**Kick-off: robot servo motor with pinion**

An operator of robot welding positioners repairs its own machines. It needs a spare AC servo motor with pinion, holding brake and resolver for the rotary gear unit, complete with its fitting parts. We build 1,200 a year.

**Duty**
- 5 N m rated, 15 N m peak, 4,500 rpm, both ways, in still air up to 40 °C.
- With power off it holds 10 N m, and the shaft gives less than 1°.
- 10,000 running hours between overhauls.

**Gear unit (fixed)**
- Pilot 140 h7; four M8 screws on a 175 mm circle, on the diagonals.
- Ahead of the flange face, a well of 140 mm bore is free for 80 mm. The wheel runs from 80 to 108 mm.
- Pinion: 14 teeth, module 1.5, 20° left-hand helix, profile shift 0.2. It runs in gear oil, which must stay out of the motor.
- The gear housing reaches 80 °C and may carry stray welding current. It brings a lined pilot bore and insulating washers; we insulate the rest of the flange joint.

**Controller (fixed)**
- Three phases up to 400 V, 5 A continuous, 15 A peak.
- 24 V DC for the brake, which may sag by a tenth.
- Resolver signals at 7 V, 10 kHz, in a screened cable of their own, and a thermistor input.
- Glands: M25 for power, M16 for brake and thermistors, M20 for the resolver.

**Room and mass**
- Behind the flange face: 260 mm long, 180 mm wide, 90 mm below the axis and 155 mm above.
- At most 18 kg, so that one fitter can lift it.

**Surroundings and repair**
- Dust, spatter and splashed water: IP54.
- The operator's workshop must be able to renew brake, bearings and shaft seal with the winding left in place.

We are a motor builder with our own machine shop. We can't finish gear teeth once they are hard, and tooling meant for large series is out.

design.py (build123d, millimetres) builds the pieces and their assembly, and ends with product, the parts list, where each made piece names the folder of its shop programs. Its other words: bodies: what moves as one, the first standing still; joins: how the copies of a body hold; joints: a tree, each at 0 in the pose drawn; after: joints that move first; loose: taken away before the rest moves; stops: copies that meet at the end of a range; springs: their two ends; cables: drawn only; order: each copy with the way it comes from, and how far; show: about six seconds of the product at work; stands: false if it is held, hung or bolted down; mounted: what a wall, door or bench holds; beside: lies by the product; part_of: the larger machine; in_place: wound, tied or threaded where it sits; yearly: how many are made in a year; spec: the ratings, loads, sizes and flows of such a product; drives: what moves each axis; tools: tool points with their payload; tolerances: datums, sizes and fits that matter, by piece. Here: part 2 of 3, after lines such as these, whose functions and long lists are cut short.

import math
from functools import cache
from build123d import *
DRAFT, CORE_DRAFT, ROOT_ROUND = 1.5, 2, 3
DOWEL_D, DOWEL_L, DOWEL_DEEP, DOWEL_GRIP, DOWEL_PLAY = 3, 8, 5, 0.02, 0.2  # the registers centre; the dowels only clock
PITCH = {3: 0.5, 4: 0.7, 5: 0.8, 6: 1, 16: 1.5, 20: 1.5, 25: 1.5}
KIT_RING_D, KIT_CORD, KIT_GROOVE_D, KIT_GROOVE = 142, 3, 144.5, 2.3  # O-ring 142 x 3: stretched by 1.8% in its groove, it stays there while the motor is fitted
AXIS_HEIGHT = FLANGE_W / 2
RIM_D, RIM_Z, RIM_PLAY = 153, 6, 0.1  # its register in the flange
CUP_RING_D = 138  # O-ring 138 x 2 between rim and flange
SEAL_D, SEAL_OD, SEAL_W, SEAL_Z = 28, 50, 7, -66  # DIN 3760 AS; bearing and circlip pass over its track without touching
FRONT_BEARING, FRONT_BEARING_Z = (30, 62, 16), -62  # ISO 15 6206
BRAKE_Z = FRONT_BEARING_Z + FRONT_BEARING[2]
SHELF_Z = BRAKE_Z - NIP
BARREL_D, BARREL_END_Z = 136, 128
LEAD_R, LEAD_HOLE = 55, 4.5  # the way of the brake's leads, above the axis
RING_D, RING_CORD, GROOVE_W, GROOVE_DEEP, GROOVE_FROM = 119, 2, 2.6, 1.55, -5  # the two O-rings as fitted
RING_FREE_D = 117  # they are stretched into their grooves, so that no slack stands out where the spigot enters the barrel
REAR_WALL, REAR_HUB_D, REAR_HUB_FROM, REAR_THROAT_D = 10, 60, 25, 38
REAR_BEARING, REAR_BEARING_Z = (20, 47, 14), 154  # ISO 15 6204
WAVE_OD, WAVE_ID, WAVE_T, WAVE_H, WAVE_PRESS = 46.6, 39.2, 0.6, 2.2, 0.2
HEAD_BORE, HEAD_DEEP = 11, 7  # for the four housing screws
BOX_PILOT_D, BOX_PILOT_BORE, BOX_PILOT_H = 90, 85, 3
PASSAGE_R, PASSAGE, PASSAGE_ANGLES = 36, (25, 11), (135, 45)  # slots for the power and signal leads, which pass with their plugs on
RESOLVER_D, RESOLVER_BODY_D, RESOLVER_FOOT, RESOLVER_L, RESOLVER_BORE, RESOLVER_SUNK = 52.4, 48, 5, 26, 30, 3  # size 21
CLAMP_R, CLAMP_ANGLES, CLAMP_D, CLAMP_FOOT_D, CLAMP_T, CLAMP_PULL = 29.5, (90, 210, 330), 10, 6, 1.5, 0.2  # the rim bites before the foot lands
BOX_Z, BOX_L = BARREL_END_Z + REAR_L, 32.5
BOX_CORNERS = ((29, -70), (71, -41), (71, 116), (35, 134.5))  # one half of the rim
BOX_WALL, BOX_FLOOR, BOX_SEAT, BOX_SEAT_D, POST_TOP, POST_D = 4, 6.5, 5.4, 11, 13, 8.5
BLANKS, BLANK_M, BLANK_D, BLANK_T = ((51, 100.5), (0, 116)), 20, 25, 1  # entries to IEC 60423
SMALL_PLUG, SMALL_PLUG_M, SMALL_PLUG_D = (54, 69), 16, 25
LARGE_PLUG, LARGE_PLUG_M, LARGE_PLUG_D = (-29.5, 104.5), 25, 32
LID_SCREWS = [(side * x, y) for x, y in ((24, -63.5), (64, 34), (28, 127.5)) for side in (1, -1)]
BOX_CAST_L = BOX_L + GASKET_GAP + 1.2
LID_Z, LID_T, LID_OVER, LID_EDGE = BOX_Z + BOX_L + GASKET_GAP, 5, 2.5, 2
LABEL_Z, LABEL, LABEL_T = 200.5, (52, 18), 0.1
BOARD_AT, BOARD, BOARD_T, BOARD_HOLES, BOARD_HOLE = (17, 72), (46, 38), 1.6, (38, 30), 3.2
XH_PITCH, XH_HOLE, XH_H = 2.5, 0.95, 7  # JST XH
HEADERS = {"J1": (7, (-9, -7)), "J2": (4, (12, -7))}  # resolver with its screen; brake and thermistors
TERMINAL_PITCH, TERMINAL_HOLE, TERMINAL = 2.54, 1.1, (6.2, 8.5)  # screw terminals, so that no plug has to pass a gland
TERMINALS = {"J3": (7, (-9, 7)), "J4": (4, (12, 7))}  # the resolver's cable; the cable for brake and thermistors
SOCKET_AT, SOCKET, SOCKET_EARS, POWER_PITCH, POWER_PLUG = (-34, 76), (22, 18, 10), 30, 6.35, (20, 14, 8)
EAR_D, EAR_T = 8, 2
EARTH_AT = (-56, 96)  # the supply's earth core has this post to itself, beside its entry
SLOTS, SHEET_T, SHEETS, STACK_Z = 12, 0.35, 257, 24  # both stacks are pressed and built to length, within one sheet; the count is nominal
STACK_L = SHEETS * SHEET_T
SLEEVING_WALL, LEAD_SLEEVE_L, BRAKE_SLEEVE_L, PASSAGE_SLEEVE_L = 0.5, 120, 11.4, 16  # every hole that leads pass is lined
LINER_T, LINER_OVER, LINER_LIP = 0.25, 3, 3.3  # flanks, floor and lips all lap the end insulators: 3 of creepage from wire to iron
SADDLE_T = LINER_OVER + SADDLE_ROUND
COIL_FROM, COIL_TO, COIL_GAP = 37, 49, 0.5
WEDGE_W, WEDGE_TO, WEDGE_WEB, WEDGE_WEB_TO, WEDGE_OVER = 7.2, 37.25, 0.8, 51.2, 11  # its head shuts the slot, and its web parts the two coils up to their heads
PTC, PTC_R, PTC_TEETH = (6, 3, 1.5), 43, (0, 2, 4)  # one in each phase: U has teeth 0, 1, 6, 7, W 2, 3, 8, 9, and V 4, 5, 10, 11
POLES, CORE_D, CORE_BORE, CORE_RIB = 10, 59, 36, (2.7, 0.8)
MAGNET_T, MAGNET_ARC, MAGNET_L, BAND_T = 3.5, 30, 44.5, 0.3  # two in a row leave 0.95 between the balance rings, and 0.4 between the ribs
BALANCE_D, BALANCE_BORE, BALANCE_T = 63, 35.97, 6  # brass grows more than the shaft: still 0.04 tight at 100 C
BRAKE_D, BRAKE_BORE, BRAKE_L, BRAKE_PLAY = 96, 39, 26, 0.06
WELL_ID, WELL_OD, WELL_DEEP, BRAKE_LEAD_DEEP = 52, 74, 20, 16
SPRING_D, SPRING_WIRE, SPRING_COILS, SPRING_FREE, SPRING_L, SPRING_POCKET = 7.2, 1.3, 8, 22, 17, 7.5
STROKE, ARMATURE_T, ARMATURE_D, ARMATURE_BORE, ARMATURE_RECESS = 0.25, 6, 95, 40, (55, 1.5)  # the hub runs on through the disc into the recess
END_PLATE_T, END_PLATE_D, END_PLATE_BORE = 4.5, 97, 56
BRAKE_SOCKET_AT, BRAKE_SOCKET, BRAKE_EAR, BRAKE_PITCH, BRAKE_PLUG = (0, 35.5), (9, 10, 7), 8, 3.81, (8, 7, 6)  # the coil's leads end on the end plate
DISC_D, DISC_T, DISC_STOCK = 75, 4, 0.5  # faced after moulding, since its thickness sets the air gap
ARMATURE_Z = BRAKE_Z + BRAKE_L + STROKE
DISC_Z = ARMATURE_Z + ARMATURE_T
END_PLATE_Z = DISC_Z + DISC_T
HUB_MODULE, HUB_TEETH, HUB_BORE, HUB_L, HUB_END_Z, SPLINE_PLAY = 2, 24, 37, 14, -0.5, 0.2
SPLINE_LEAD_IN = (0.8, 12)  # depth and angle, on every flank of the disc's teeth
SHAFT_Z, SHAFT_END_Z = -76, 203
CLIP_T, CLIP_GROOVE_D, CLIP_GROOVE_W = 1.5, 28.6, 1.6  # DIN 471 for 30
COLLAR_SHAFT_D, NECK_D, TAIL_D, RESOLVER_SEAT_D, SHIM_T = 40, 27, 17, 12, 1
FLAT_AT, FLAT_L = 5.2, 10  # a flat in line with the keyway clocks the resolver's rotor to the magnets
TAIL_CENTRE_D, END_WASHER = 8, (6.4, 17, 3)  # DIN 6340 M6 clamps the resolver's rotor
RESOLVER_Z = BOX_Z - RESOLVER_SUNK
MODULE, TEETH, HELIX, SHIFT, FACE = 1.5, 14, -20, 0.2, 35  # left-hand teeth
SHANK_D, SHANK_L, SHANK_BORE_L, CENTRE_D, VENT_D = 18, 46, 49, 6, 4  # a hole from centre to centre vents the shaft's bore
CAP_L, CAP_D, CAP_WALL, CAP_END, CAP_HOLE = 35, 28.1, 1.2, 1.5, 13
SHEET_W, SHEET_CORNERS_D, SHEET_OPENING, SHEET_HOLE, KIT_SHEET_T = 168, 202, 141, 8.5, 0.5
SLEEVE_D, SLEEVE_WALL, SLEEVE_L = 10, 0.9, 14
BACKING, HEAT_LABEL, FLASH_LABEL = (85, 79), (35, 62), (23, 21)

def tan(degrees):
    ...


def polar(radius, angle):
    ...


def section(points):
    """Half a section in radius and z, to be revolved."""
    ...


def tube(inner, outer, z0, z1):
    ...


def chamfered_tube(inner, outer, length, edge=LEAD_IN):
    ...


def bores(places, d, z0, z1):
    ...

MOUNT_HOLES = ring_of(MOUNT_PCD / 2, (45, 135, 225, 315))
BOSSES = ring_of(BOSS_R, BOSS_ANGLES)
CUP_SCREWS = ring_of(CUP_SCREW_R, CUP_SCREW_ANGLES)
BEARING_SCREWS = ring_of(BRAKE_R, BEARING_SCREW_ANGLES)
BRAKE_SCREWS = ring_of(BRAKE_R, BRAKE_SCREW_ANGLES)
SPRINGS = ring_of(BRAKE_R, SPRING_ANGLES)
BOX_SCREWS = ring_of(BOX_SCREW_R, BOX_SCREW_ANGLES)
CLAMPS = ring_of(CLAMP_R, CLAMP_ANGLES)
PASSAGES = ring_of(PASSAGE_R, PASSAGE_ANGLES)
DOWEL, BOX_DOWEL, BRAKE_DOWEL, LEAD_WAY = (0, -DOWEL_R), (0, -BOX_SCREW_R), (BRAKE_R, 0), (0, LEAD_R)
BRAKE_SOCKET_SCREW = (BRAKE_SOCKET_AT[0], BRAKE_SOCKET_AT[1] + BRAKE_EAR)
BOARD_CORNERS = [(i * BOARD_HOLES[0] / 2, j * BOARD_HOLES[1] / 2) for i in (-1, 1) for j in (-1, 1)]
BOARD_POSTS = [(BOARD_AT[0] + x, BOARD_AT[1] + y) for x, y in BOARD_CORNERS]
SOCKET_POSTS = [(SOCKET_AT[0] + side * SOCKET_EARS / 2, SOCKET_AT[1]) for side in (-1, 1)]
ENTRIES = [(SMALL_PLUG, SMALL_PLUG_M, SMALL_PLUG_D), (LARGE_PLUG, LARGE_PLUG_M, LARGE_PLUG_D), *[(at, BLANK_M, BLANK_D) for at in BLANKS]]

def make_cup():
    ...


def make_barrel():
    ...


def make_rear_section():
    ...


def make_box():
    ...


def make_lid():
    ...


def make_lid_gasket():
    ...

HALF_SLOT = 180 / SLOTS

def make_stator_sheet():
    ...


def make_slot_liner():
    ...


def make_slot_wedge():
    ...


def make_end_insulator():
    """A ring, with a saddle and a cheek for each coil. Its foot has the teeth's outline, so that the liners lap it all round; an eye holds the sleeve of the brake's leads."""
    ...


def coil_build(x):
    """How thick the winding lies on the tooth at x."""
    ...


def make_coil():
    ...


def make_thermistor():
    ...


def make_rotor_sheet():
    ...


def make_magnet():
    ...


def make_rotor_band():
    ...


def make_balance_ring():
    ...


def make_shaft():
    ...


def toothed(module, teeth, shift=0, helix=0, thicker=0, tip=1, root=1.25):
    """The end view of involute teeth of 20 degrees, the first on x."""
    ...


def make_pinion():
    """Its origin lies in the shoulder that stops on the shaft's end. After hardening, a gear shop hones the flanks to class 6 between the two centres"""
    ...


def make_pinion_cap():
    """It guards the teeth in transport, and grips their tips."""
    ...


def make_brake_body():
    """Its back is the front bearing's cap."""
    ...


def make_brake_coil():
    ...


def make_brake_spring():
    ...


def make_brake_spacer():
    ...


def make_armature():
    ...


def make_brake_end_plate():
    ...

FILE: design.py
def spline_room():
    """The toothed hole of the friction disc, which opens toward the hub's way in."""
    deep, angle = SPLINE_LEAD_IN
    draft = (DISC_T - deep) * tan(1)
    with BuildPart() as room:
        for z, more in ((0, 0), (DISC_T - deep, draft), (DISC_T + DISC_STOCK, draft + (deep + DISC_STOCK) * tan(angle))):
            with BuildSketch(Plane.XY.offset(z)):
                add(toothed(HUB_MODULE, HUB_TEETH, thicker=SPLINE_PLAY + 2 * more, tip=1.2 + more / HUB_MODULE, root=0.7 - more / HUB_MODULE))
        loft(ruled=True)
    return room.part


def disc_moulding():
    thickness = DISC_T + DISC_STOCK
    with BuildPart() as moulding:
        Cone(DISC_D / 2, DISC_D / 2 - thickness * tan(DRAFT), thickness, align=(Align.CENTER, Align.CENTER, Align.MIN))
        add(spline_room(), mode=Mode.SUBTRACT)
    return moulding.part


def make_friction_disc():
    with BuildPart() as disc:
        add(disc_moulding())
        split(bisect_by=Plane.XY.offset(DISC_T), keep=Keep.BOTTOM)
    return disc.part


HUB_D = HUB_MODULE * (HUB_TEETH + 2)


def make_brake_hub():
    with BuildPart() as hub:
        extrude(toothed(HUB_MODULE, HUB_TEETH, tip=1.1), amount=HUB_L)
        revolve(chamfered_tube(HUB_BORE, HUB_D, HUB_L), Axis.Z, mode=Mode.INTERSECT)
    return hub.part


# Junction board

def header_pins(name):
    (count, (x, y)), pitch = (HEADERS | TERMINALS)[name], XH_PITCH if name in HEADERS else TERMINAL_PITCH
    return [(x + (k - (count - 1) / 2) * pitch, y) for k in range(count)]


def make_junction_board():
    with BuildPart() as board:
        with BuildSketch():
            Rectangle(*BOARD)
            with Locations(BOARD_CORNERS):
                Circle(BOARD_HOLE / 2, mode=Mode.SUBTRACT)
            for names, hole in ((HEADERS, XH_HOLE), (TERMINALS, TERMINAL_HOLE)):
                with Locations([pin for name in names for pin in header_pins(name)]):
                    Circle(hole / 2, mode=Mode.SUBTRACT)
        extrude(amount=BOARD_T)
    return board.part


# Kit and labels

def insulating_outline():
    with BuildSketch() as sketch:
        Rectangle(SHEET_W, SHEET_W)
        Circle(SHEET_CORNERS_D / 2, mode=Mode.INTERSECT)
        fillet(sketch.vertices(), 6)
        Circle(SHEET_OPENING / 2, mode=Mode.SUBTRACT)
        with Locations(MOUNT_HOLES):
            Circle(SHEET_HOLE / 2, mode=Mode.SUBTRACT)
    return sketch.sketch


def make_insulating_sheet():
    with BuildPart() as sheet:
        extrude(insulating_outline(), amount=KIT_SHEET_T)
    return sheet.part


def make_screw_sleeve():
    with BuildPart() as sleeve:
        revolve(tube(SLEEVE_D - 2 * SLEEVE_WALL, SLEEVE_D, -SLEEVE_L / 2, SLEEVE_L / 2), Axis.Z)
    return sleeve.part


def label(size, corner):
    with BuildPart() as film:
        with BuildSketch():
            RectangleRounded(*size, corner)
        extrude(amount=LABEL_T)
    return film.part


def make_rating_label():
    return label(LABEL, 2)


def make_heat_label():
    return label(HEAT_LABEL, 1)


def make_flash_label():
    return label(FLASH_LABEL, 0.5)


def make_label_backing():
    return label(BACKING, 0.5)


# Bought parts

def make_cap_screw(m, length):
    """ISO 4762."""
    head, key = {3: (5.5, 2.5), 4: (7, 3), 5: (8.5, 4), 6: (10, 5)}[m]
    with BuildPart() as screw:
        revolve(section([(0, -length), (0.4 * m, -length), (m / 2, 0.1 * m - length), (m / 2, 0), (head / 2, 0), (head / 2, 0.9 * m), (head / 2 - 0.1 * m, m), (0, m)]), Axis.Z)
        with BuildSketch(Plane.XY.offset(m)):
            RegularPolygon(key / 2, 6, major_radius=False)
        extrude(amount=-0.55 * m, mode=Mode.SUBTRACT)
    return screw.part


def make_lid_screw():
    """ISO 7380 M5 x 16."""
    with BuildPart() as screw:
        with BuildSketch(Plane.XZ):
            with BuildLine():
                Polyline((1.9, 2.75), (0, 2.75), (0, -16), (1.9, -16), (2.5, -15.4), (2.5, 0), (4.75, 0), (4.75, 0.4))
                RadiusArc((4.75, 0.4), (1.9, 2.75), -5)
            make_face()
        revolve(axis=Axis.Z)
        with BuildSketch(Plane.XY.offset(2.75)):
            RegularPolygon(1.5, 6, major_radius=False)
        extrude(amount=-1.6, mode=Mode.SUBTRACT)
    return screw.part


def make_dowel():
    with BuildPart() as dowel:
        Cylinder(DOWEL_D / 2, DOWEL_L, align=(Align.CENTER, Align.CENTER, Align.MIN))
        chamfer(dowel.edges().filter_by(GeomType.CIRCLE), 0.3)
    return dowel.part


def make_washer(bore, d, thickness):
    with BuildPart() as washer:
        revolve(tube(bore, d, 0, thickness), Axis.Z)
    return washer.part


def make_sleeving(length):
    with BuildPart() as sleeve:
        revolve(tube(LEAD_HOLE - 2 * SLEEVING_WALL, LEAD_HOLE - 0.05, 0, length), Axis.Z)
    return sleeve.part


def make_passage_sleeve():
    """Round sleeving, which takes the slot's shape."""
    with BuildPart() as sleeve:
        with BuildSketch():
            SlotOverall(*[size - 0.05 for size in PASSAGE])
            SlotOverall(*[size - 2 * SLEEVING_WALL for size in PASSAGE], mode=Mode.SUBTRACT)
        extrude(amount=PASSAGE_SLEEVE_L)
    return sleeve.part


def make_o_ring(bore, cord):
    with BuildPart() as ring:
        with BuildSketch(Plane.XZ):
            with Locations(Pos((bore + cord) / 2, 0) * Rot(0, 0, -90)):
                Circle(cord / 2)
        revolve(axis=Axis.Z)
    return ring.part


def ball_track(bore, outside, width, play=0):
    with BuildPart() as track:
        with Locations((0, 0, width / 2)):
            Torus((bore + outside) / 4, 0.145 * (outside - bore) + play)
    return track.part


def make_inner_ring(bore, outside, width):
    with BuildPart() as ring:
        revolve(chamfered_tube(bore, bore + 0.32 * (outside - bore), width, 0.3), Axis.Z)
        add(ball_track(bore, outside, width, 0.02), mode=Mode.SUBTRACT)
    return ring.part


def make_outer_ring(bore, outside, width):
    """With the balls and both seals."""
    r, race, R = bore / 2 + 0.16 * (outside - bore) + 0.05, outside / 2 - 0.14 * (outside - bore), outside / 2
    with BuildPart() as ring:
        revolve(section([(r, 0.5), (race, 0.5), (race, 0), (R, 0, 0.6), (R, width, 0.6), (race, width), (race, width - 0.5), (r, width - 0.5)]), Axis.Z)
        add(ball_track(bore, outside, width))
    return ring.part


def make_shaft_seal():
    """The air side lies on z = 0; the sprung lip faces the gear oil."""
    r, h, w = SEAL_D / 2, (SEAL_OD - SEAL_D) / 2, SEAL_W
    case = [(0.93, 0), (1, 0.1), (1, 0.9), (0.93, 1), (0.76, 1), (0.72, 0.95), (0.72, 0.28)]
    lips = [(0.3, 0.28), (0.25, 0.42), (0.3, 0.56), (0.3, 0.76), (0.36, 0.8), (0.36, 0.88), (0.3, 0.95), (0.23, 0.95), (0, 0.72), (0.205, 0.28), (0.21, 0.18), (0, 0.1), (0, 0.04), (0.22, 0)]
    with BuildPart() as seal:
        revolve(section([*[(r + a * h, b * w) for a, b in case], *[(r + a * w, b * w) for a, b in lips]]), Axis.Z)
        with Locations((0, 0, 0.66 * w)):
            Torus(r + 0.34 * w, 0.07 * w)
    return seal.part


def make_circlip():
    inner, back, lug, wide, gap, hole = CLIP_GROOVE_D / 2, 3.5, 5, 4, 4.2, 2
    across = (gap + wide) / 2
    with BuildPart() as ring:
        with BuildSketch() as flat:
            with Locations((0, 0.2 * back)):
                Circle(inner + 0.8 * back)
            with Locations((-across, -0.6 * inner), (across, -0.6 * inner)):
                Rectangle(wide, inner + lug, align=(Align.CENTER, Align.MAX))
            Circle(inner + lug, mode=Mode.INTERSECT)
            Circle(inner, mode=Mode.SUBTRACT)
            Rectangle(gap, inner + 2 * lug, align=(Align.CENTER, Align.MAX), mode=Mode.SUBTRACT)
            fillet(flat.vertices(), 0.15 * back)
            down = math.sqrt((inner + lug - hole) ** 2 - across**2)
            with Locations((-across, -down), (across, -down)):
                Circle(hole / 2, mode=Mode.SUBTRACT)
        extrude(amount=CLIP_T)
    return ring.part


def make_wave_spring():
    wave = (WAVE_H + WAVE_PRESS - WAVE_T) / 2
    rims = [Edge.make_spline([(*polar(d / 2, a), wave + polar(wave, 3 * a)[0]) for a in range(0, 360, 10)], periodic=True) for d in (WAVE_ID, WAVE_OD)]
    with BuildPart() as spring:
        extrude(Face.make_surface_from_curves(*rims), amount=WAVE_T, dir=(0, 0, 1))
    return spring.part


def make_resolver_stator():
    with BuildPart() as stator:
        revolve(section([(RESOLVER_BORE / 2 + 0.3, 0), (RESOLVER_D / 2 - 0.3, 0), (RESOLVER_D / 2, 0.3), (RESOLVER_D / 2, RESOLVER_FOOT), (RESOLVER_BODY_D / 2, RESOLVER_FOOT),
                         (RESOLVER_BODY_D / 2, RESOLVER_L, 1), (RESOLVER_BORE / 2 + 0.3, RESOLVER_L)]), Axis.Z)
    return stator.part


def make_resolver_rotor():
    with BuildPart() as rotor:
        revolve(chamfered_tube(RESOLVER_SEAT_D, RESOLVER_BORE, RESOLVER_L, 0.3), Axis.Z)
        with Locations((0, FLAT_AT + 0.02, RESOLVER_L - 1)):
            Box(RESOLVER_SEAT_D, 2, FLAT_L - 2, align=(Align.CENTER, Align.MIN, Align.MAX))  # the flat in its bore
    return rotor.part


def make_resolver_clamp():
    foot = RESOLVER_FOOT - RESOLVER_SUNK
    with BuildPart() as clamp:
        revolve(section([(1.6, CLAMP_PULL), (CLAMP_FOOT_D / 2, CLAMP_PULL), (CLAMP_FOOT_D / 2, foot), (CLAMP_D / 2, foot), (CLAMP_D / 2, foot + CLAMP_T), (1.6, foot + CLAMP_T)]), Axis.Z)
    return clamp.part


def make_entry_plug(m, d):
    """A collar, a hexagon and a round crown; the thread points to -z."""
    with BuildPart() as plug:
        with BuildSketch():
            RegularPolygon({16: 21, 25: 27}[m] / 2, 6, major_radius=False)
        extrude(amount=6)
        revolve(section([(0.43 * d, 6), (d / 2, 6), (d / 2, 5)]), Axis.Z, mode=Mode.SUBTRACT)
        revolve(section([(m / 2 - 2.5, -BOX_FLOOR), (m / 2 - 0.7, -BOX_FLOOR), (m / 2, 0.7 - BOX_FLOOR), (m / 2, 0), (d / 2, 0), (d / 2, 1.8), (0.35 * d, 1.8), (0.35 * d, 10.5, 1.8),
                         (0.18 * d, 10.5), (0.18 * d, 10), (0.13 * d, 10), (0.13 * d, 10.5), (0, 10.5), (0, 0), (m / 2 - 2.5, 0)]), Axis.Z)
    return plug.part


def make_entry_blank():
    """Its face is plain: a key of 12 turns it from inside the box."""
    with BuildPart() as blank:
        revolve(section([(0, -BOX_FLOOR), (BLANK_M / 2 - 0.7, -BOX_FLOOR), (BLANK_M / 2, 0.7 - BOX_FLOOR), (BLANK_M / 2, 0), (BLANK_D / 2, 0), (BLANK_D / 2, BLANK_T, 0.5), (0, BLANK_T)]), Axis.Z)
        with BuildSketch(Plane.XY.offset(-1)):
            RegularPolygon(6, 6, major_radius=False)
        extrude(amount=-BOX_FLOOR, mode=Mode.SUBTRACT)
    return blank.part


def make_header(poles):
    """JST XH, with two slots that key the plug."""
    span = (poles - 1) * XH_PITCH
    with BuildPart() as header:
        Box(span + 4.9, 5.75, XH_H, align=(Align.CENTER, Align.CENTER, Align.MIN))
        with Locations((0, 0, 2)):
            Box(span + 3.4, 4.2, XH_H, align=(Align.CENTER, Align.CENTER, Align.MIN), mode=Mode.SUBTRACT)
            with Locations((-span / 2, -2.5), (span / 2, -2.5)):
                Box(1.4, 2, XH_H, align=(Align.CENTER, Align.CENTER, Align.MIN), mode=Mode.SUBTRACT)
        with GridLocations(XH_PITCH, 0, poles, 1):
            Box(0.64, 0.64, 3.4, align=(Align.CENTER, Align.CENTER, Align.MAX))
    return header.part


def make_signal_plug(poles):
    span = (poles - 1) * XH_PITCH
    with BuildPart() as plug:
        Box(span + 3.4, 4.2, 7.8, align=(Align.CENTER, Align.CENTER, Align.MIN))
        with Locations((-span / 2, -2.4), (span / 2, -2.4)):
            Box(1.2, 0.8, 5, align=(Align.CENTER, Align.CENTER, Align.MIN))
        with Locations((0, 0, 7)):
            Box(span + 4.9, 4.2, 0.8, align=(Align.CENTER, Align.CENTER, Align.MIN))
    return plug.part


def make_terminal(poles):
    """The cores enter from +y, and the screws are turned from above."""
    with BuildPart() as block:
        Box(poles * TERMINAL_PITCH + 0.46, *TERMINAL, align=(Align.CENTER, Align.CENTER, Align.MIN))
        with GridLocations(TERMINAL_PITCH, 0, poles, 1):
            Box(0.8, 0.5, 3.5, align=(Align.CENTER, Align.CENTER, Align.MAX))
            with Locations((0, 0, TERMINAL[1])):
                Hole(1.1, 1.5)
            with Locations((0, TERMINAL[0] / 2, 2.5)):
                Box(1.7, 8, 2, mode=Mode.SUBTRACT)
    return block.part


def pole_row(poles, pitch):
    return [(k - (poles - 1) / 2) * pitch for k in range(poles)]


def noses(poles, pitch):
    """They point to +y; the first is round, so that the plug goes in one way only."""
    first, *others = pole_row(poles, pitch)
    with BuildPart() as row:
        with BuildSketch(Plane.XZ):
            with Locations([(x, 0) for x in others]):
                RectangleRounded(0.8 * pitch, 0.8 * pitch, 0.1 * pitch)
            with Locations((first, 0)):
                Circle(0.42 * pitch)
        extrude(amount=-pitch)
    return row.part


def socket(poles, pitch, size, ears):
    """The plug enters from -y, and the cores are clamped at +y; ears: where its screws stand along x."""
    _, length, height = size
    with BuildPart() as block:
        Box(*size, align=(Align.CENTER, Align.CENTER, Align.MIN))
        with BuildSketch():
            for x in ears:
                SlotCenterPoint((x / 2, 0), (x, 0), EAR_D)
            with Locations([(x, 0) for x in ears]):
                Circle(1.6, mode=Mode.SUBTRACT)
        extrude(amount=EAR_T)
        with Locations((0, -length / 2, height / 2)):
            add(noses(poles, pitch), mode=Mode.SUBTRACT)
        with BuildSketch(Plane.XZ.offset(-length / 2)):
            with Locations([(x, height / 2) for x in pole_row(poles, pitch)]):
                RectangleRounded(0.6 * pitch, 0.6 * pitch, 0.1 * pitch)
        extrude(amount=pitch, mode=Mode.SUBTRACT)
        add(bores([(x, length / 2 - 0.6 * pitch) for x in pole_row(poles, pitch)], 0.6 * pitch, height - 0.3 * pitch, height), mode=Mode.SUBTRACT)
    return block.part


def keyed_plug(poles, pitch, size):
    """Its origin lies in the middle of the face that meets the socket."""
    with BuildPart() as block:
        Box(*size, align=(Align.CENTER, Align.MAX, Align.CENTER))
        fillet(block.edges().filter_by(Axis.Y), 1)
        add(noses(poles, pitch))
    return block.part


def make_power_socket():
    return socket(3, POWER_PITCH, SOCKET, (-SOCKET_EARS / 2, SOCKET_EARS / 2))


def make_power_plug():
    return keyed_plug(3, POWER_PITCH, POWER_PLUG)


def make_coil_socket():
    return socket(2, BRAKE_PITCH, BRAKE_SOCKET, (BRAKE_EAR,))


def make_coil_plug():
    return keyed_plug(2, BRAKE_PITCH, BRAKE_PLUG)


LUG_T, LUG_L, LUG_D, LOCK_T = 0.8, 12, 4, 0.9


def make_lock_washer():
    """DIN 127 B M4, pressed flat."""
    with BuildPart() as washer:
        revolve(tube(4.1, 7.6, 0, LOCK_T), Axis.Z)
        with Locations(Location((3.8, 0, LOCK_T / 2), (30, 0, 0))):
            Box(3.8, 0.3, 4 * LOCK_T, mode=Mode.SUBTRACT)
    return washer.part


def make_earth_lug():
    with BuildPart() as lug:
        with BuildSketch():
            Circle(4.25)
            Rectangle(7.6, 3.4, align=(Align.MIN, Align.CENTER))
            Circle(2.15, mode=Mode.SUBTRACT)
        extrude(amount=LUG_T)
        with BuildSketch(Plane.YZ.offset(7)):
            with Locations((0, LUG_D / 2)):
                Circle(LUG_D / 2)
                Circle(LUG_D / 2 - LUG_T, mode=Mode.SUBTRACT)
        extrude(amount=LUG_L - 7)
    return lug.part


# Where things stand

MOTOR = Plane((0, 0, AXIS_HEIGHT), x_dir=(0, 1, 0), z_dir=(1, 0, 0)).location


def at(z, place=(0, 0), turn=0, forward=False):
    """A place on the motor; forward turns the piece's z toward the pinion."""
    return MOTOR * Pos(*place, z) * Rot(0, 0, turn) * Rot(0, 180 * forward, 0)


def floor(x, y, turn=0, z=0):
    return Pos(x, y, z) * Rot(0, 0, turn)


def point(x, y, z):
    """A point of the motor, in the product's frame."""
    return [z, x, AXIS_HEIGHT + y]


STACK_MID_Z, STACK_END_Z, POST_Z = STACK_Z + STACK_L / 2, STACK_Z + STACK_L, BOX_Z + POST_TOP
TOOTH_ANGLES = [k * 360 / SLOTS for k in range(SLOTS)]
HEADER_AT = {name: (BOARD_AT[0] + x, BOARD_AT[1] + y) for name, (_, (x, y)) in (HEADERS | TERMINALS).items()}
POWER_PLUG_AT = (SOCKET_AT[0], SOCKET_AT[1] - SOCKET[1] / 2)
PLUG_Y, PLUG_TOP_Z = POWER_PLUG_AT[1] - POWER_PLUG[1], POST_Z + BOARD_T + 9.8
BRAKE_END_Z = END_PLATE_Z + END_PLATE_T
COIL_PLUG_AT, COIL_PLUG_Z = (BRAKE_SOCKET_AT[0] + BRAKE_SOCKET[1] / 2, BRAKE_SOCKET_AT[1]), BRAKE_END_Z + BRAKE_SOCKET[2] / 2
LEAD_SLEEVE_Z = STACK_MID_Z - LEAD_SLEEVE_L / 2
BACKING_AT = floor(-200, -255.5, 3.5)


def head_z(x):
    """The station of the coils' rear heads at x."""
    return STACK_END_Z + SADDLE_T + coil_build(x)


def lead(d, finish, *corners):
    """A wire along straight runs between corners on the motor, bent to 3.5 diameters at each."""
    corners = [Vector(*point(*c)) for c in corners]
    ways = [(b - a).normalized() for a, b in zip(corners, corners[1:])]
    through = [(corners[0], ways[0])]
    for corner, before, after in zip(corners[1:], ways, ways[1:]):
        reach = 3.5 * d * tan(before.get_angle(after) / 2)
        through += [(corner - before * reach, before), (corner + after * reach, after)]
    through.append((corners[-1], ways[-1]))
    return {"d": d, "finish": finish, "through": [["frame", list(p), list(way)] for p, way in through]}


def link(first, last, radius):
    """Winding wire in glass sleeving, from one coil's head round to another's."""
    angles = [360 / SLOTS * first + (HALF_SLOT * k if last > first else -HALF_SLOT * k) + 4 for k in range(2 * abs(last - first) + 1)]
    over = [(*polar(radius, a), head_z(COIL_TO) + 9) for a in angles]
    return lead(2, "#b5533c plastic", (*over[0][:2], head_z(radius)), *over, (*over[-1][:2], head_z(radius)))


def phase_lead(tooth, pole, finish):
    (x, y), start = PASSAGES[0], polar(COIL_TO - 1.5, TOOTH_ANGLES[tooth])
    x, end_x, high = x + 2.7 * (pole - 1), SOCKET_AT[0] + pole_row(3, POWER_PITCH)[pole], POST_Z + SOCKET[2] / 2
    return lead(2.4, finish, (*start, head_z(COIL_TO - 1.5)), (*start, STACK_END_Z + 28), (x, y, BOX_Z - REAR_WALL - 8), (x, y, high), (end_x, PLUG_Y - 8, high), (end_x, PLUG_Y, high))


def signal_lead(pin, d, finish, *start):
    """From inside the motor through the second passage to a pin of the brake plug."""
    x, y = PASSAGES[1][0] + 1.8 * (pin - 1.5), PASSAGES[1][1]
    end = [a + b for a, b in zip(BOARD_AT, header_pins("J2")[pin])]
    return lead(d, finish, *start, (x, y, BOX_Z - REAR_WALL - 8), (x, y, PLUG_TOP_Z + 8), (*end, PLUG_TOP_Z + 8), (*end, PLUG_TOP_Z))


def coil_lead(pin, finish):
    """From the brake's coil round the rim of the plates to its socket."""
    x, y, z = 1.8 * (pin - 0.5), COIL_PLUG_AT[1] + pole_row(2, BRAKE_PITCH)[pin], BRAKE_Z + BRAKE_L - BRAKE_LEAD_DEEP
    entry = BRAKE_SOCKET_AT[0] - BRAKE_SOCKET[1] / 2
    aside = entry - 8 + 2.5 * pin
    return lead(1.4, finish, (x, WELL_OD / 2 - 0.1, z), (x, LEAD_R, z), (aside, LEAD_R, COIL_PLUG_Z), (aside, y, COIL_PLUG_Z), (entry, y, COIL_PLUG_Z))


def brake_lead(pin, finish):
    """Part of the stator's harness. It slides in its sleeve, so that the coil plug can go in while the cup still stands 60 off."""
    x, y, tail = 1.8 * (pin - 0.5), COIL_PLUG_AT[1] + pole_row(2, BRAKE_PITCH)[pin], COIL_PLUG_AT[0] + BRAKE_PLUG[1]
    aside = tail + 7.5 - 2 * pin
    return signal_lead(pin, 1.4, finish, (tail, y, COIL_PLUG_Z), (aside, y, COIL_PLUG_Z), (aside, y + 8.5, COIL_PLUG_Z + 4 * pin),
                       (x, LEAD_R, LEAD_SLEEVE_Z - 4), (x, LEAD_R, STACK_END_Z + 20))


def on_thermistor(k, side, lift=0):
    """One of a thermistor's two ends, or the place so far above it."""
    radius = PTC_R + 1.5 * side
    return (*polar(radius, TOOTH_ANGLES[k]), head_z(PTC_R) + PTC[2] + lift if lift else head_z(radius) + PTC[2])


def thermistor_link(first, last):
    return lead(0.8, "white plastic", on_thermistor(first, 1), on_thermistor(first, 1, 5), on_thermistor(first + 1, 0, 5), on_thermistor(last, -1, 5), on_thermistor(last, -1))


def named(piece, count):
    return [f"{piece}-{k + 1}" for k in range(count)]


def put(copies, way, travel):
    return {"put": [copies] if isinstance(copies, str) else copies, "from": way, "travel": travel}


if __name__ == "__main__":
    stator_sheet, rotor_sheet, liner, coil, insulator = make_stator_sheet(), make_rotor_sheet(), make_slot_liner(), make_coil(), make_end_insulator()
    magnet, balance_ring, thermistor, spring, spacer = make_magnet(), make_balance_ring(), make_thermistor(), make_brake_spring(), make_brake_spacer()
    dowel, o_ring, clamp, blank, lid_screw = make_dowel(), make_o_ring(RING_D, RING_CORD), make_resolver_clamp(), make_entry_blank(), make_lid_screw()
    m3x8, m4x120, m5x14, m5x25, m5x40, m6x60 = [make_cap_screw(*size) for size in ((3, 8), (4, 120), (5, 14), (5, 25), (5, 40), (6, 60))]
    wedge, passage_sleeve = make_slot_wedge(), make_passage_sleeve()
    sheet, sleeve, heat_label, flash_label = make_insulating_sheet(), make_screw_sleeve(), make_heat_label(), make_flash_label()
    box_top = BOX_CORNERS[-1][1] - (BOX_Z + BOX_CAST_L - LABEL_Z) * tan(DRAFT)

    assembly = Compound(children=[
        at(0) * make_barrel(),  # Barrel-1
        at(0) * make_cup(),  # Cup-1
        at(BARREL_END_Z) * make_rear_section(),  # Rear section-1
        at(BOX_Z) * make_box(),  # Box-1
        at(BOX_Z + BOX_L) * make_lid_gasket(),  # Lid gasket-1
        at(LID_Z) * make_lid(),  # Lid-1
        at(RIM_Z + DOWEL_DEEP - DOWEL_L, DOWEL) * dowel,  # Dowel-1
        at(BARREL_END_Z - DOWEL_DEEP, DOWEL) * dowel,  # Dowel-2
        at(BOX_Z - DOWEL_DEEP, BOX_DOWEL) * dowel,  # Dowel-3
        at(SHELF_Z - DOWEL_DEEP, BRAKE_DOWEL) * dowel,  # Dowel-4
        at(BARREL_END_Z + GROOVE_FROM + GROOVE_W / 2) * o_ring,  # Housing O-ring-1
        at(BOX_Z - GROOVE_DEEP + RING_CORD / 2) * o_ring,  # Housing O-ring-2
        at(RIM_Z - GROOVE_DEEP + RING_CORD / 2) * make_o_ring(CUP_RING_D, RING_CORD),  # Cup O-ring-1
        *[at(STACK_END_Z, p) * m4x120 for p in CUP_SCREWS],  # Cup screw
        *[at(BOX_Z - HEAD_DEEP, p) * m6x60 for p in BOSSES],  # Housing screw
        *[at(BOX_Z + BOX_SEAT, p) * m5x14 for p in BOX_SCREWS],  # Box screw
        *[at(LID_Z + LID_T, p) * lid_screw for p in LID_SCREWS],  # Lid screw
        at(BOX_Z, SMALL_PLUG, 10, forward=True) * make_entry_plug(SMALL_PLUG_M, SMALL_PLUG_D),  # Small plug-1
        at(BOX_Z, LARGE_PLUG, 25, forward=True) * make_entry_plug(LARGE_PLUG_M, LARGE_PLUG_D),  # Large plug-1
        *[at(BOX_Z, p, forward=True) * blank for p in BLANKS],  # Entry blank
        at(LABEL_Z, (4, box_top)) * Rot(-90 - DRAFT, 0, 0) * make_rating_label(),  # Rating label-1

        *[at(STACK_Z + k * SHEET_T) * stator_sheet for k in range(SHEETS)],  # Stator sheet
        *[at(STACK_Z - LINER_OVER, turn=a + HALF_SLOT) * liner for a in TOOTH_ANGLES],  # Slot liner
        at(STACK_Z, forward=True) * insulator,  # End insulator-1
        at(STACK_END_Z) * insulator,  # End insulator-2
        *[at(STACK_MID_Z, turn=a) * coil for a in TOOTH_ANGLES],  # Stator coil
        *[at(STACK_Z - WEDGE_OVER, turn=a + HALF_SLOT) * wedge for a in TOOTH_ANGLES],  # Slot wedge
        *[at(head_z(PTC_R), polar(PTC_R, TOOTH_ANGLES[k]), TOOTH_ANGLES[k]) * Rot(0, -HALF_SLOT, 0) * thermistor for k in PTC_TEETH],  # Thermistor
        at(LEAD_SLEEVE_Z, LEAD_WAY) * make_sleeving(LEAD_SLEEVE_L),  # Lead sleeve-1
        at(BRAKE_Z + BRAKE_L - BRAKE_LEAD_DEEP, (0, WELL_OD / 2 + 0.1)) * Rot(-90, 0, 0) * make_sleeving(BRAKE_SLEEVE_L),  # Brake sleeve-1
        *[at(BOX_Z + BOX_PILOT_H - PASSAGE_SLEEVE_L, p, a + 90) * passage_sleeve for p, a in zip(PASSAGES, PASSAGE_ANGLES)],  # Passage sleeve

        at(SHAFT_Z) * make_shaft(),  # Shaft-1
        at(SHAFT_Z) * make_pinion(),  # Pinion-1
        at(SHAFT_Z - FACE - CAP_END) * make_pinion_cap(),  # Pinion cap-1
        *[at(STACK_Z + k * SHEET_T) * rotor_sheet for k in range(SHEETS)],  # Rotor sheet

        *[at(z, turn=k * 360 / POLES) * magnet for z in (STACK_MID_Z - MAGNET_L, STACK_MID_Z) for k in range(POLES)],  # Rotor magnet
        at(STACK_MID_Z - MAGNET_L) * make_rotor_band(),  # Rotor band-1
        *[at(z) * balance_ring for z in (STACK_Z - BALANCE_T, STACK_END_Z)],  # Balance ring
        at(FRONT_BEARING_Z) * make_inner_ring(*FRONT_BEARING),  # Front bearing inner ring-1
        at(FRONT_BEARING_Z) * make_outer_ring(*FRONT_BEARING),  # Front bearing outer ring-1
        at(REAR_BEARING_Z) * make_inner_ring(*REAR_BEARING),  # Rear bearing inner ring-1
        at(REAR_BEARING_Z) * make_outer_ring(*REAR_BEARING),  # Rear bearing outer ring-1
        at(FRONT_BEARING_Z - CLIP_T) * make_circlip(),  # Circlip-1
        at(SEAL_Z, forward=True) * make_shaft_seal(),  # Shaft seal-1
        at(REAR_BEARING_Z + REAR_BEARING[2]) * make_wave_spring(),  # Wave spring-1
        *[at(BRAKE_Z + BRAKE_L, p) * m5x40 for p in BEARING_SCREWS],  # Bearing screw

        at(BRAKE_Z) * make_brake_body(),  # Brake body-1
        at(BRAKE_Z + BRAKE_L - WELL_DEEP) * make_brake_coil(),  # Brake coil-1
        *[at(ARMATURE_Z - SPRING_L, p) * spring for p in SPRINGS],  # Brake spring
        *[at(BRAKE_Z + BRAKE_L, p) * spacer for p in BRAKE_SCREWS],  # Brake spacer
        at(ARMATURE_Z) * make_armature(),  # Brake armature-1
        at(DISC_Z) * make_friction_disc(),  # Friction disc-1
        at(END_PLATE_Z) * make_brake_end_plate(),  # Brake end plate-1
        *[at(BRAKE_END_Z, p) * m5x25 for p in BRAKE_SCREWS],  # Brake screw
        at(BRAKE_END_Z, BRAKE_SOCKET_AT, 90) * make_coil_socket(),  # Coil socket-1
        at(BRAKE_END_Z + EAR_T, BRAKE_SOCKET_SCREW) * m3x8,  # Coil socket screw-1
        at(COIL_PLUG_Z, COIL_PLUG_AT, 90) * make_coil_plug(),  # Coil plug-1
        at(HUB_END_Z - HUB_L) * make_brake_hub(),  # Brake hub-1

        at(RESOLVER_Z - SHIM_T) * make_washer(RESOLVER_SEAT_D, 18, SHIM_T),  # Shim ring-1
        at(RESOLVER_Z) * make_resolver_rotor(),  # Resolver rotor-1
        at(RESOLVER_Z) * make_resolver_stator(),  # Resolver stator-1
        at(RESOLVER_Z + RESOLVER_L) * make_washer(*END_WASHER),  # Resolver washer-1
        at(RESOLVER_Z + RESOLVER_L + END_WASHER[2]) * make_cap_screw(6, 14),  # Resolver screw-1
        *[at(BOX_Z, p) * clamp for p in CLAMPS],  # Resolver clamp
        *[at(RESOLVER_Z + RESOLVER_FOOT + CLAMP_T, p) * m3x8 for p in CLAMPS],  # Clamp screw

        at(POST_Z, BOARD_AT) * make_junction_board(),  # Junction board-1
        *[at(POST_Z + BOARD_T, p) * m3x8 for p in BOARD_POSTS],  # Board screw
        at(POST_Z + BOARD_T, HEADER_AT["J1"]) * make_header(HEADERS["J1"][0]),  # Resolver header-1
        at(POST_Z + BOARD_T, HEADER_AT["J2"]) * make_header(HEADERS["J2"][0]),  # Brake header-1
        at(POST_Z + BOARD_T, HEADER_AT["J3"]) * make_terminal(TERMINALS["J3"][0]),  # Signal connector-1
        at(POST_Z + BOARD_T, HEADER_AT["J4"]) * make_terminal(TERMINALS["J4"][0]),  # Brake terminal-1
        at(POST_Z + BOARD_T + 2, HEADER_AT["J1"]) * make_signal_plug(HEADERS["J1"][0]),  # Resolver plug-1
        at(POST_Z + BOARD_T + 2, HEADER_AT["J2"]) * make_signal_plug(HEADERS["J2"][0]),  # Brake plug-1
        at(POST_Z, SOCKET_AT) * make_power_socket(),  # Power socket-1
        at(POST_Z + SOCKET[2] / 2, POWER_PLUG_AT) * make_power_plug(),  # Power plug-1
        *[at(POST_Z + EAR_T, p) * m3x8 for p in SOCKET_POSTS],  # Socket screw
        at(POST_Z, EARTH_AT, 60) * make_earth_lug(),  # Earth lug-1
        at(POST_Z + LUG_T, EARTH_AT) * make_lock_washer(),  # Earth washer-1
        at(POST_Z + LUG_T + LOCK_T, EARTH_AT) * make_cap_screw(4, 8),  # Earth screw-1

        floor(21.5, -177.5) * sheet,  # Insulating sheet-1
        floor(205.5, -171.5, 0.5) * sheet,  # Insulating sheet-2
        floor(-163, -124, z=KIT_CORD / 2) * make_o_ring(KIT_RING_D, KIT_CORD),  # Flange O-ring-1
        *[floor(-96, y, 6, SLEEVE_D / 2) * Rot(0, 90, 0) * sleeve for y in (-224, -247, -266, -287)],  # Screw sleeve
        BACKING_AT * make_label_backing(),  # Label backing-1
        *[BACKING_AT * Pos(x, -2, LABEL_T) * heat_label for x in (-16, 23)],  # Heat label
        *[floor(-128, y, 3) * flash_label for y in (-239.5, -261)],  # Flash label
    ])

ORANGE, BEHIND, AHEAD, ABOVE = "#f0640f paint", [1, 0, 0], [-1, 0, 0], [0, 0, 1]
RESOLVER = "brushless resolver size 21, frameless, 2 poles, 7 V 10 kHz"
STATOR_SHEETS, ROTOR_SHEETS, COILS, MAGNETS = named("Stator sheet", SHEETS), named("Rotor sheet", SHEETS), named("Stator coil", SLOTS), named("Rotor magnet", 2 * POLES)
CONNECTORS = ["Resolver header-1", "Brake header-1", "Signal connector-1", "Brake terminal-1"]
KIT = [*named("Insulating sheet", 2), "Flange O-ring-1", *named("Screw sleeve", 4), "Label backing-1", *named("Heat label", 2), *named("Flash label", 2)]


def made(folder, material, finish, **more):
    return {"folder": folder, "material": material, "finish": finish, **more}


def bought(name, material, finish, grams, **more):
    return {"bought": name, "material": material, "finish": finish, "grams": grams, **more}


def thread(m, places, z0, z1, male=False):
    return [{"male": male, "d": m, "pitch": PITCH[m], "from": [x, y, z0], "to": [x, y, z1]} for x, y in places]


def thickness(inner, outer, size, within):
    """A ring's thickness from its underside, gauged midway between two diameters."""
    r = (inner + outer) / 4
    return {"datums": [[r, 0, 0]], "features": [{"at": [r, 0, size], "place": within}]}


product = {
    "name": "AC servo motor with pinion, brake and resolver, with its fitting kit",
    "yearly": 1200,
    "pieces": {
        "Barrel": made("barrel", "aluminium A356", ORANGE),  # the flange's face, the joints and the screws' seats are masked and stay bright
        "Cup": made("cup", "aluminium A356", "#aaa898 cast aluminium"),
        "Rear section": made("rear_section", "aluminium A356", ORANGE),
        "Box": made("box", "aluminium A356", ORANGE, threads=[t for place, m, _ in ENTRIES for t in thread(m, [place], 0, BOX_FLOOR)]),
        "Lid": made("lid", "aluminium A356", ORANGE),
        "Lid gasket": made("lid_gasket", "rubber NBR", "black rubber"),  # 55 Shore A, so that the lid's corners stay down
        "Rating label": made("rating_label", "PET", "white plastic"),
        "Stator sheet": made("stator_sheet", "electrical steel M270-35A", "grey steel"),
        "Slot liner": made("slot_liner", "PET", "#efe9d2 plastic", flexible=True),  # faced with aramid paper, for class F
        "Slot wedge": made("slot_wedge", "PPS-GF40", "#8a6a3c plastic"),
        "End insulator": made("end_insulator", "PBT-GF30 V0", "black plastic"),
        "Shaft": made("shaft", "alloy steel 42CrMo4", "bright steel"),
        "Pinion": made("pinion", "case-hardening steel 16MnCr5", "steel"),
        "Pinion cap": made("pinion_cap", "TPE", "#2b2b2b plastic"),
        "Rotor sheet": made("rotor_sheet", "electrical steel M270-35A", "grey steel"),
        "Balance ring": made("balance_ring", "brass C360", "brass"),
        "Brake body": made("brake_body", "mild steel S235", "zinc steel"),
        "Brake spring": made("brake_spring", "spring steel", "spring steel"),
        "Brake spacer": made("brake_spacer", "stainless steel 303", "stainless steel"),
        "Brake armature": made("brake_armature", "mild steel S235", "blackened steel"),
        "Friction disc": made("friction_disc", "bakelite", "#6b625a plastic"),  # a fibre-filled friction compound, 0.35 on steel; without metal or carbon, so that it insulates the shaft
        "Brake end plate": made("brake_end_plate", "mild steel S235", "blackened steel"),
        "Brake hub": made("brake_hub", "steel C45", "steel"),
        "Junction board": made("junction_board", "FR4", "green"),
        "Insulating sheet": made("insulating_sheet", "PET", "#f0ad00 plastic"),
        "Screw sleeve": made("screw_sleeve", "PA6", "#2b2826 plastic"),
        "Label backing": made("label_backing", "PET", "#e4e7e6 plastic"),
        "Heat label": made("heat_label", "PET", "white plastic"),
        "Flash label": made("flash_label", "PET", "#f7dc00 plastic"),

        "Stator coil": bought("enamelled copper wire 1.25 grade 2, class H, 24 turns wound on the tooth", "copper", "copper", 66),  # only the wire is bought; the maker winds it
        "Thermistor": bought("PTC thermistor 150 C, DIN 44081", "ceramic", "blue plastic", 0.1),
        "Lead sleeve": bought("varnished glass sleeving, bore 3.5, class F, 120 long", "glass fibre", "#b5533c plastic", 1.3),  # the stator's resin wets it
        "Brake sleeve": bought("silicone-coated glass sleeving, bore 3.5, class H, 11 long", "silicone", "#b5533c plastic", 0.1),
        "Passage sleeve": bought("silicone-coated glass sleeving, bore 19, class H, 16 long", "silicone", "#b5533c plastic", 0.6),
        "Rotor magnet": bought("NdFeB N38UH arc magnet, R29.5 x 3.5 x 44.5, ground to 0.05", "neodymium", "nickel", 18.1),
        "Rotor band": bought("glass-fibre banding tape 0.3, epoxy prepreg", "glass fibre", "#d9cf9c plastic", 10),
        "Brake coil": bought("self-bonded copper coil 24 V DC 16 W, 52 x 74 x 19", "copper", "copper", 220),
        "Front bearing inner ring": bought("hybrid ball bearing 6206-2RS C3, 30 x 62 x 16, silicon nitride balls, ACM seals, polyurea grease", "bearing steel 100Cr6", "steel", 65),
        "Front bearing outer ring": bought("hybrid ball bearing 6206-2RS C3, 30 x 62 x 16, silicon nitride balls, ACM seals, polyurea grease", "bearing steel 100Cr6", "steel", 116),
        "Rear bearing inner ring": bought("hybrid ball bearing 6204-2RS C3, 20 x 47 x 14, silicon nitride balls, ACM seals, polyurea grease", "bearing steel 100Cr6", "steel", 33),
        "Rear bearing outer ring": bought("hybrid ball bearing 6204-2RS C3, 20 x 47 x 14, silicon nitride balls, ACM seals, polyurea grease", "bearing steel 100Cr6", "steel", 67),
        "Circlip": bought("shaft circlip DIN 471 30 x 1.5, groove 28.6 x 1.6", "spring steel", "blackened spring steel", 3.2),
        "Shaft seal": bought("rotary shaft seal 28 x 50 x 7, type AS, FKM", "rubber FKM", "black rubber", 18),
        "Wave spring": bought("wave spring washer for bearing 6204, 46.6 x 39.2 x 0.6, free height 3.3, 90 N at 2.2", "spring steel", "bright steel", 2.3, flexible=True),
        "Shim ring": bought("shim ring 12 x 18 x 1, steel, DIN 988", "steel", "bright steel", 1.1),
        "Resolver stator": bought(RESOLVER, "steel", "stainless steel", 165),
        "Resolver rotor": bought(RESOLVER, "steel", "copper", 90),
        "Resolver washer": bought("heavy hardened washer DIN 6340 M6, 6.4 x 17 x 3", "steel", "blackened steel", 4.6),
        "Resolver clamp": bought("synchro clamp 10 x 3.3 for M3", "stainless steel 303", "stainless steel", 1.1),
        "Small plug": bought("hexagon blanking plug M16x1.5 with O-ring, IP68", "brass", ORANGE, 38, threads=thread(SMALL_PLUG_M, [(0, 0)], 0, -BOX_FLOOR, True)),
        "Large plug": bought("hexagon blanking plug M25x1.5 with O-ring, IP68", "brass", ORANGE, 65, threads=thread(LARGE_PLUG_M, [(0, 0)], 0, -BOX_FLOOR, True)),
        "Entry blank": bought("flat blanking plug M20x1.5 with inner hexagon", "PA6", "#c9c8c2 plastic", 2.1, threads=thread(BLANK_M, [(0, 0)], 0, -BOX_FLOOR, True)),
        "Resolver header": bought("header JST B7B-XH-A, 250 V 3 A", "PA6", "white plastic", 0.7),
        "Brake header": bought("header JST B4B-XH-A, 250 V 3 A", "PA6", "white plastic", 0.4),
        "Signal connector": bought("screw terminal block MPT 0,5/7-2,54, 160 V 6 A", "PA6 V0", "green plastic", 2),
        "Brake terminal": bought("screw terminal block MPT 0,5/4-2,54, 160 V 6 A", "PA6 V0", "green plastic", 1.2),
        "Resolver plug": bought("keyed plug JST XHP-7 with crimp contacts", "PA6", "white plastic", 0.8),
        "Brake plug": bought("keyed plug JST XHP-4 with crimp contacts", "PA6", "white plastic", 0.5),
        "Power socket": bought("pluggable terminal block, socket with screw clamps, 3 poles 6.35, 630 V 20 A", "PA6 V0", "green plastic", 10),
        "Power plug": bought("keyed latching plug, 3 poles 6.35, 630 V 20 A", "PA6 V0", "green plastic", 6),
        "Coil socket": bought("pluggable terminal block, socket with screw clamps, 2 poles 3.81, 160 V 8 A, 150 C", "PA6-GF30 V0", "black plastic", 2),
        "Coil plug": bought("keyed latching plug, 2 poles 3.81, 160 V 8 A, 150 C", "PA6-GF30 V0", "black plastic", 1),
        "Earth lug": bought("crimp ring terminal M4, bare, 1.5-2.5 mm2", "copper, tinned", "tin", 0.7),
        "Earth washer": bought("spring lock washer M4, DIN 127 B, 4.1 x 7.6 x 0.9", "zinc steel", "zinc steel", 0.19),
        "Dowel": {"bought": "ISO2338 3x8"},
        "Housing O-ring": {"bought": f"ORING {RING_FREE_D}x{RING_CORD}", "material": "rubber NBR", "finish": "black rubber"},
        "Cup O-ring": {"bought": "ORING 138x2", "material": "rubber NBR", "finish": "black rubber"},
        "Flange O-ring": {"bought": "ORING 142x3", "material": "rubber NBR", "finish": "black rubber"},
        "Cup screw": bought("motor through-bolt M4 x 120, 8.8, hexagon socket head, thread 20 long", "zinc steel", "zinc steel", 12.7, threads=thread(4, [(0, 0)], -100, -120, True)),
        "Housing screw": {"bought": "ISO4762 M6x60"},
        "Box screw": {"bought": "ISO4762 M5x14"},
        "Lid screw": {"bought": "ISO7380 M5x16", "finish": ORANGE},
        "Bearing screw": {"bought": "ISO4762 M5x40"},
        "Brake screw": {"bought": "ISO4762 M5x25"},
        "Coil socket screw": {"bought": "ISO4762 M3x8"},
        "Resolver screw": {"bought": "ISO4762 M6x14"},
        "Clamp screw": {"bought": "ISO4762 M3x8"},
        "Board screw": {"bought": "ISO4762 M3x8"},
        "Socket screw": {"bought": "ISO4762 M3x8"},
        "Earth screw": {"bought": "ISO4762 M4x8"},
    },
    "bodies": {
        "frame": ["Barrel-1"],
        "rotor": ["Shaft-1", "Pinion-1", *ROTOR_SHEETS, *MAGNETS, "Rotor band-1", *named("Balance ring", 2), "Front bearing inner ring-1", "Rear bearing inner ring-1",
                  "Circlip-1", "Brake hub-1", "Friction disc-1", "Shim ring-1", "Resolver rotor-1", "Resolver washer-1", "Resolver screw-1"],
        "armature": ["Brake armature-1"],
        "cap": ["Pinion cap-1"],
    },
    # Castings are tempered to T6, and plugs and lid screws are painted in place. Thread-locker holds all screws but the earth's, and sealant the two blanks
    "joins": [
        *[[a, b, "glue"] for sheets in (STATOR_SHEETS, ROTOR_SHEETS) for a, b in zip(sheets, sheets[1:])],  # the sheets' bonding varnish
        *[[copy, "Barrel-1", "press"] for copy in STATOR_SHEETS],
        *[[ROTOR_SHEETS[k], "Shaft-1", "press"] for k in (0, SHEETS // 2, -1)],
        *[[copy, coil, "glue"] for piece in ("Slot liner", "Slot wedge") for copy, coil in zip(named(piece, SLOTS), COILS)],  # the impregnating resin
        ["End insulator-1", STATOR_SHEETS[0], "glue"], ["End insulator-2", STATOR_SHEETS[-1], "glue"],
        *[[coil, "End insulator-2", "glue"] for coil in COILS],
        *[[bead, COILS[k], "glue"] for bead, k in zip(named("Thermistor", 3), PTC_TEETH)],
        *[[magnet, ROTOR_SHEETS[SHEETS // 4 if k < POLES else -SHEETS // 4], "glue"] for k, magnet in enumerate(MAGNETS)],
        *[["Rotor band-1", magnet, "glue"] for magnet in MAGNETS],
        ["Lead sleeve-1", "End insulator-2", "glue"], ["Brake sleeve-1", "Brake body-1", "glue"], *[[copy, "Rear section-1", "glue"] for copy in named("Passage sleeve", 2)],
        *[[copy, "Shaft-1", "press"] for copy in ("Pinion-1", "Brake hub-1", *named("Balance ring", 2), "Front bearing inner ring-1", "Rear bearing inner ring-1")],
        ["Circlip-1", "Shaft-1", "snap"], ["Shaft seal-1", "Cup-1", "press"], ["Brake coil-1", "Brake body-1", "glue"],
        ["Dowel-1", "Barrel-1", "press"], ["Dowel-2", "Barrel-1", "press"], ["Dowel-3", "Rear section-1", "press"], ["Dowel-4", "Cup-1", "press"],
        *[[header, "Junction board-1", "solder"] for header in CONNECTORS],
        ["Resolver plug-1", "Resolver header-1", "press"], ["Brake plug-1", "Brake header-1", "press"], ["Power plug-1", "Power socket-1", "press"], ["Coil plug-1", "Coil socket-1", "press"],  # each clicks in behind its own latch
        ["Rating label-1", "Box-1", "glue"], *[[sticker, "Label backing-1", "glue"] for sticker in named("Heat label", 2)],
    ],
    "joints": [
        {"name": "brake", "type": "slide", "on": "frame", "moves": "armature", "at": point(0, 0, ARMATURE_Z), "axis": AHEAD, "range": [0, STROKE]},
        {"name": "shaft", "type": "hinge", "on": "frame", "moves": "rotor", "at": point(0, 0, 0), "axis": BEHIND, "after": {"brake": STROKE}},
        {"name": "cap", "type": "slide", "on": "rotor", "moves": "cap", "at": point(0, 0, SHAFT_Z - FACE), "axis": AHEAD, "range": [0, CAP_L + 15], "loose": True},
    ],
    "stops": [{"joint": "brake", "at": 0, "between": ["Brake armature-1", "Friction disc-1"]}, {"joint": "brake", "at": STROKE, "between": ["Brake armature-1", "Brake body-1"]}],
    "springs": [{"copy": copy, "from": ["frame", point(*p, ARMATURE_Z - SPRING_L)], "to": ["armature", point(*p, ARMATURE_Z)]} for copy, p in zip(named("Brake spring", len(SPRINGS)), SPRINGS)],
    "drives": [{"joint": "shaft", "by": [COILS[0], MAGNETS[0]], "rated": 5, "peak": 15, "speed": 4500 * 6, "brake": True}],
    "tools": [{"on": "Pinion-1", "at": point(0, 0, SHAFT_Z - FACE / 2), "payload_kg": 0}],
    # Rails, all fused in the controller's cabinet, which is left out; its stop circuit cuts the drive's and the brake's, and the brake then closes:
    #   drive, 3 x 400 V, 5 A rated, 15 A peak: M25 entry, power socket and plug (20 A), leads U, V, W of 1.5 mm2, twelve coils in star
    #   protective earth: M25 entry, and straight to the lug under the earth screw, through no plug; bare joint faces and their screws bond the castings
    #   brake output, 24 V DC, 0.7 A: M16 entry, brake terminal poles 4 and 3, suppressor D1, brake plug, red and blue leads, coil plug and socket, brake coil
    #   thermistor input, 2.5 V, 2 mA: M16 entry, brake terminal poles 2 and 1, brake plug, white leads, three thermistors in series
    #   resolver input, 7 V 10 kHz, 50 mA, with sine and cosine back: a screened cable of its own through the upper M20 entry, signal connector poles 7 to 2,
    #     resolver plug, screened six-core lead; pole 1 carries its screen on to the drive, where it is earthed
    "cables": [
        phase_lead(6, 0, "brown plastic"), phase_lead(4, 1, "black plastic"), phase_lead(3, 2, "grey plastic"),
        *[link(k, k + 1, 38.5) for k in range(0, SLOTS, 2)], link(7, 12, 41), link(5, 10, 43.5), link(2, -3, 46),
        link(1, -1, 48.5), link(11, 8, 48.5),  # the star point
        coil_lead(0, "red plastic"), coil_lead(1, "blue plastic"), brake_lead(0, "red plastic"), brake_lead(1, "blue plastic"),
        *[thermistor_link(*teeth) for teeth in zip(PTC_TEETH, PTC_TEETH[1:])],
        signal_lead(2, 0.8, "white plastic", on_thermistor(PTC_TEETH[-1], 1), on_thermistor(PTC_TEETH[-1], 1, 16)),
        signal_lead(3, 0.8, "white plastic", on_thermistor(PTC_TEETH[0], -1), on_thermistor(PTC_TEETH[0], -1, 16)),
        lead(3.2, "yellow plastic", *[(HEADER_AT["J1"][0], 18, z) for z in (RESOLVER_Z + RESOLVER_L, PLUG_TOP_Z + 13)], *[(*HEADER_AT["J1"], z) for z in (PLUG_TOP_Z + 13, PLUG_TOP_Z)]),
    ],
    "order": [
        {"put": ["Barrel-1"]}, put("Dowel-1", AHEAD, 20), put("Dowel-2", BEHIND, 15),
        {"group": "stator", "steps": [  # it gets its leads, and is impregnated and tested; only then are the brake's leads threaded and the three plugs fitted
            {"put": STATOR_SHEETS[:1]}, *[put(copy, BEHIND, 1) for copy in STATOR_SHEETS[1:]], put("End insulator-1", AHEAD, 10), put("End insulator-2", BEHIND, 10),
            put(named("Slot liner", SLOTS), BEHIND, 110), {"put": COILS, "in_place": "wound"}, put(named("Slot wedge", SLOTS), BEHIND, 120),
            put(named("Thermistor", 3), BEHIND, 10), put("Lead sleeve-1", BEHIND, 130)]},
        put("@stator", BEHIND, 120),  # into the empty barrel, at 170 C, on two guide rods through its bolt holes; their plate sits in the barrel's register and on the front dowel
        {"group": "drive end", "steps": [
            {"put": ["Shaft-1"]}, put("Pinion-1", AHEAD, SHANK_L + 2),  # the bare shaft stands on its collar for this press
            put("Brake hub-1", AHEAD, 120), put("Balance ring-1", BEHIND, 190),
            {"group": "core", "steps": [{"put": ROTOR_SHEETS[:1]}, *[put(copy, BEHIND, 1) for copy in ROTOR_SHEETS[1:]]]},
            put("@core", BEHIND, 185), put("Balance ring-2", BEHIND, 95),
            *[put(copy, [0, *polar(1, k * 360 / POLES)], 15) for k, copy in enumerate(MAGNETS)],
            {"put": ["Rotor band-1"], "in_place": "wound"}, put(["Rear bearing inner ring-1", "Rear bearing outer ring-1"], BEHIND, 55),
            {"group": "brake", "steps": [  # it is closed on a mandrel that centres the disc, and tested for gap and torque
                {"put": ["Brake body-1"]}, put("Brake coil-1", BEHIND, 25), put("Brake sleeve-1", ABOVE, 15), put(named("Brake spring", len(SPRINGS)), BEHIND, 25),
                put(named("Brake spacer", 3), BEHIND, 20), put("Brake armature-1", BEHIND, 20), put("Friction disc-1", BEHIND, 15), put("Brake end plate-1", BEHIND, 15),
                put(named("Brake screw", 3), BEHIND, 35), put("Coil socket-1", BEHIND, 15), put("Coil socket screw-1", BEHIND, 15)]},
            put("@brake", AHEAD, 120),  # without force and in plain view: it is turned until the disc slips on to the hub
            put(["Front bearing inner ring-1", "Front bearing outer ring-1"], AHEAD, 70), put("Circlip-1", AHEAD, 55),
            {"group": "cup", "steps": [{"put": ["Cup-1"]}, put("Dowel-4", BEHIND, 60), put("Shaft seal-1", AHEAD, 20), put("Cup O-ring-1", BEHIND, 10)]},
            put("@cup", AHEAD, 125),  # it slides over the bearing, with a thin sleeve on the pinion to guard the seal's lips
            put(named("Bearing screw", 3), BEHIND, 70), {"put": ["Coil plug-1"], "path": [[0, 5, 0], [20, 0, 0]]}]},
        # The brake's leads are drawn back through their sleeve as the cup goes home, and are laced behind the stator
        put("@drive end", AHEAD, 210), put(named("Cup screw", 6), BEHIND, 140),  # a guide on the shaft's tail keeps the magnets off the stator's bore
        {"group": "rear end", "steps": [{"put": ["Rear section-1"]}, put("Housing O-ring-1", AHEAD, 10), put("Wave spring-1", AHEAD, 55), put("Dowel-3", BEHIND, 15),
                                        put(named("Passage sleeve", 2), BEHIND, 20)]},
        put("@rear end", BEHIND, 90), put(named("Housing screw", 4), BEHIND, 75),  # the power plug and the brake plug go through its two slots first
        put("Shim ring-1", BEHIND, 35), put(["Resolver rotor-1", "Resolver stator-1"], BEHIND, 35), put("Resolver washer-1", BEHIND, 10), put("Resolver screw-1", BEHIND, 20),
        # Phasing: with the brake lifted, direct current from U to V holds the rotor; the resolver's stator is turned to read zero, and then clamped and marked
        put(named("Resolver clamp", 3), BEHIND, 30), put(named("Clamp screw", 3), BEHIND, 35), put("Housing O-ring-2", BEHIND, 35),
        {"group": "box", "steps": [
            {"put": ["Box-1"]}, put(["Small plug-1", "Large plug-1", *named("Entry blank", 2)], AHEAD, 20),
            {"group": "board", "steps": [{"put": ["Junction board-1"]}, put(CONNECTORS, BEHIND, 10)]},
            put("@board", BEHIND, 30), put(named("Board screw", 4), BEHIND, 30), put("Power socket-1", BEHIND, 25), put(named("Socket screw", 2), BEHIND, 30),
            put("Earth lug-1", BEHIND, 25), put("Earth washer-1", BEHIND, 25), put("Earth screw-1", BEHIND, 30)]},
        put("@box", BEHIND, 40), put(named("Box screw", 4), BEHIND, 50),
        put(["Resolver plug-1", "Brake plug-1"], BEHIND, 25), {"put": ["Power plug-1"], "path": [[0, 0, -9], [25, 0, 0]]},
        put("Lid gasket-1", BEHIND, 10), put("Lid-1", BEHIND, 15), put(named("Lid screw", 6), BEHIND, 35), put("Rating label-1", ABOVE, 10), put("Pinion cap-1", AHEAD, 40),
        put([copy for copy in KIT if not copy.startswith("Heat label")], ABOVE, 20), put(named("Heat label", 2), ABOVE, 10),
    ],
    "show": [
        {"move": {"cap": CAP_L + 15}, "seconds": 0.8}, {"move": {"brake": STROKE}, "seconds": 0.3},
        {"move": {"shaft": 720}, "seconds": 2.4}, {"move": {"shaft": 0}, "seconds": 2.2}, {"move": {"brake": 0}, "seconds": 0.3},
    ],
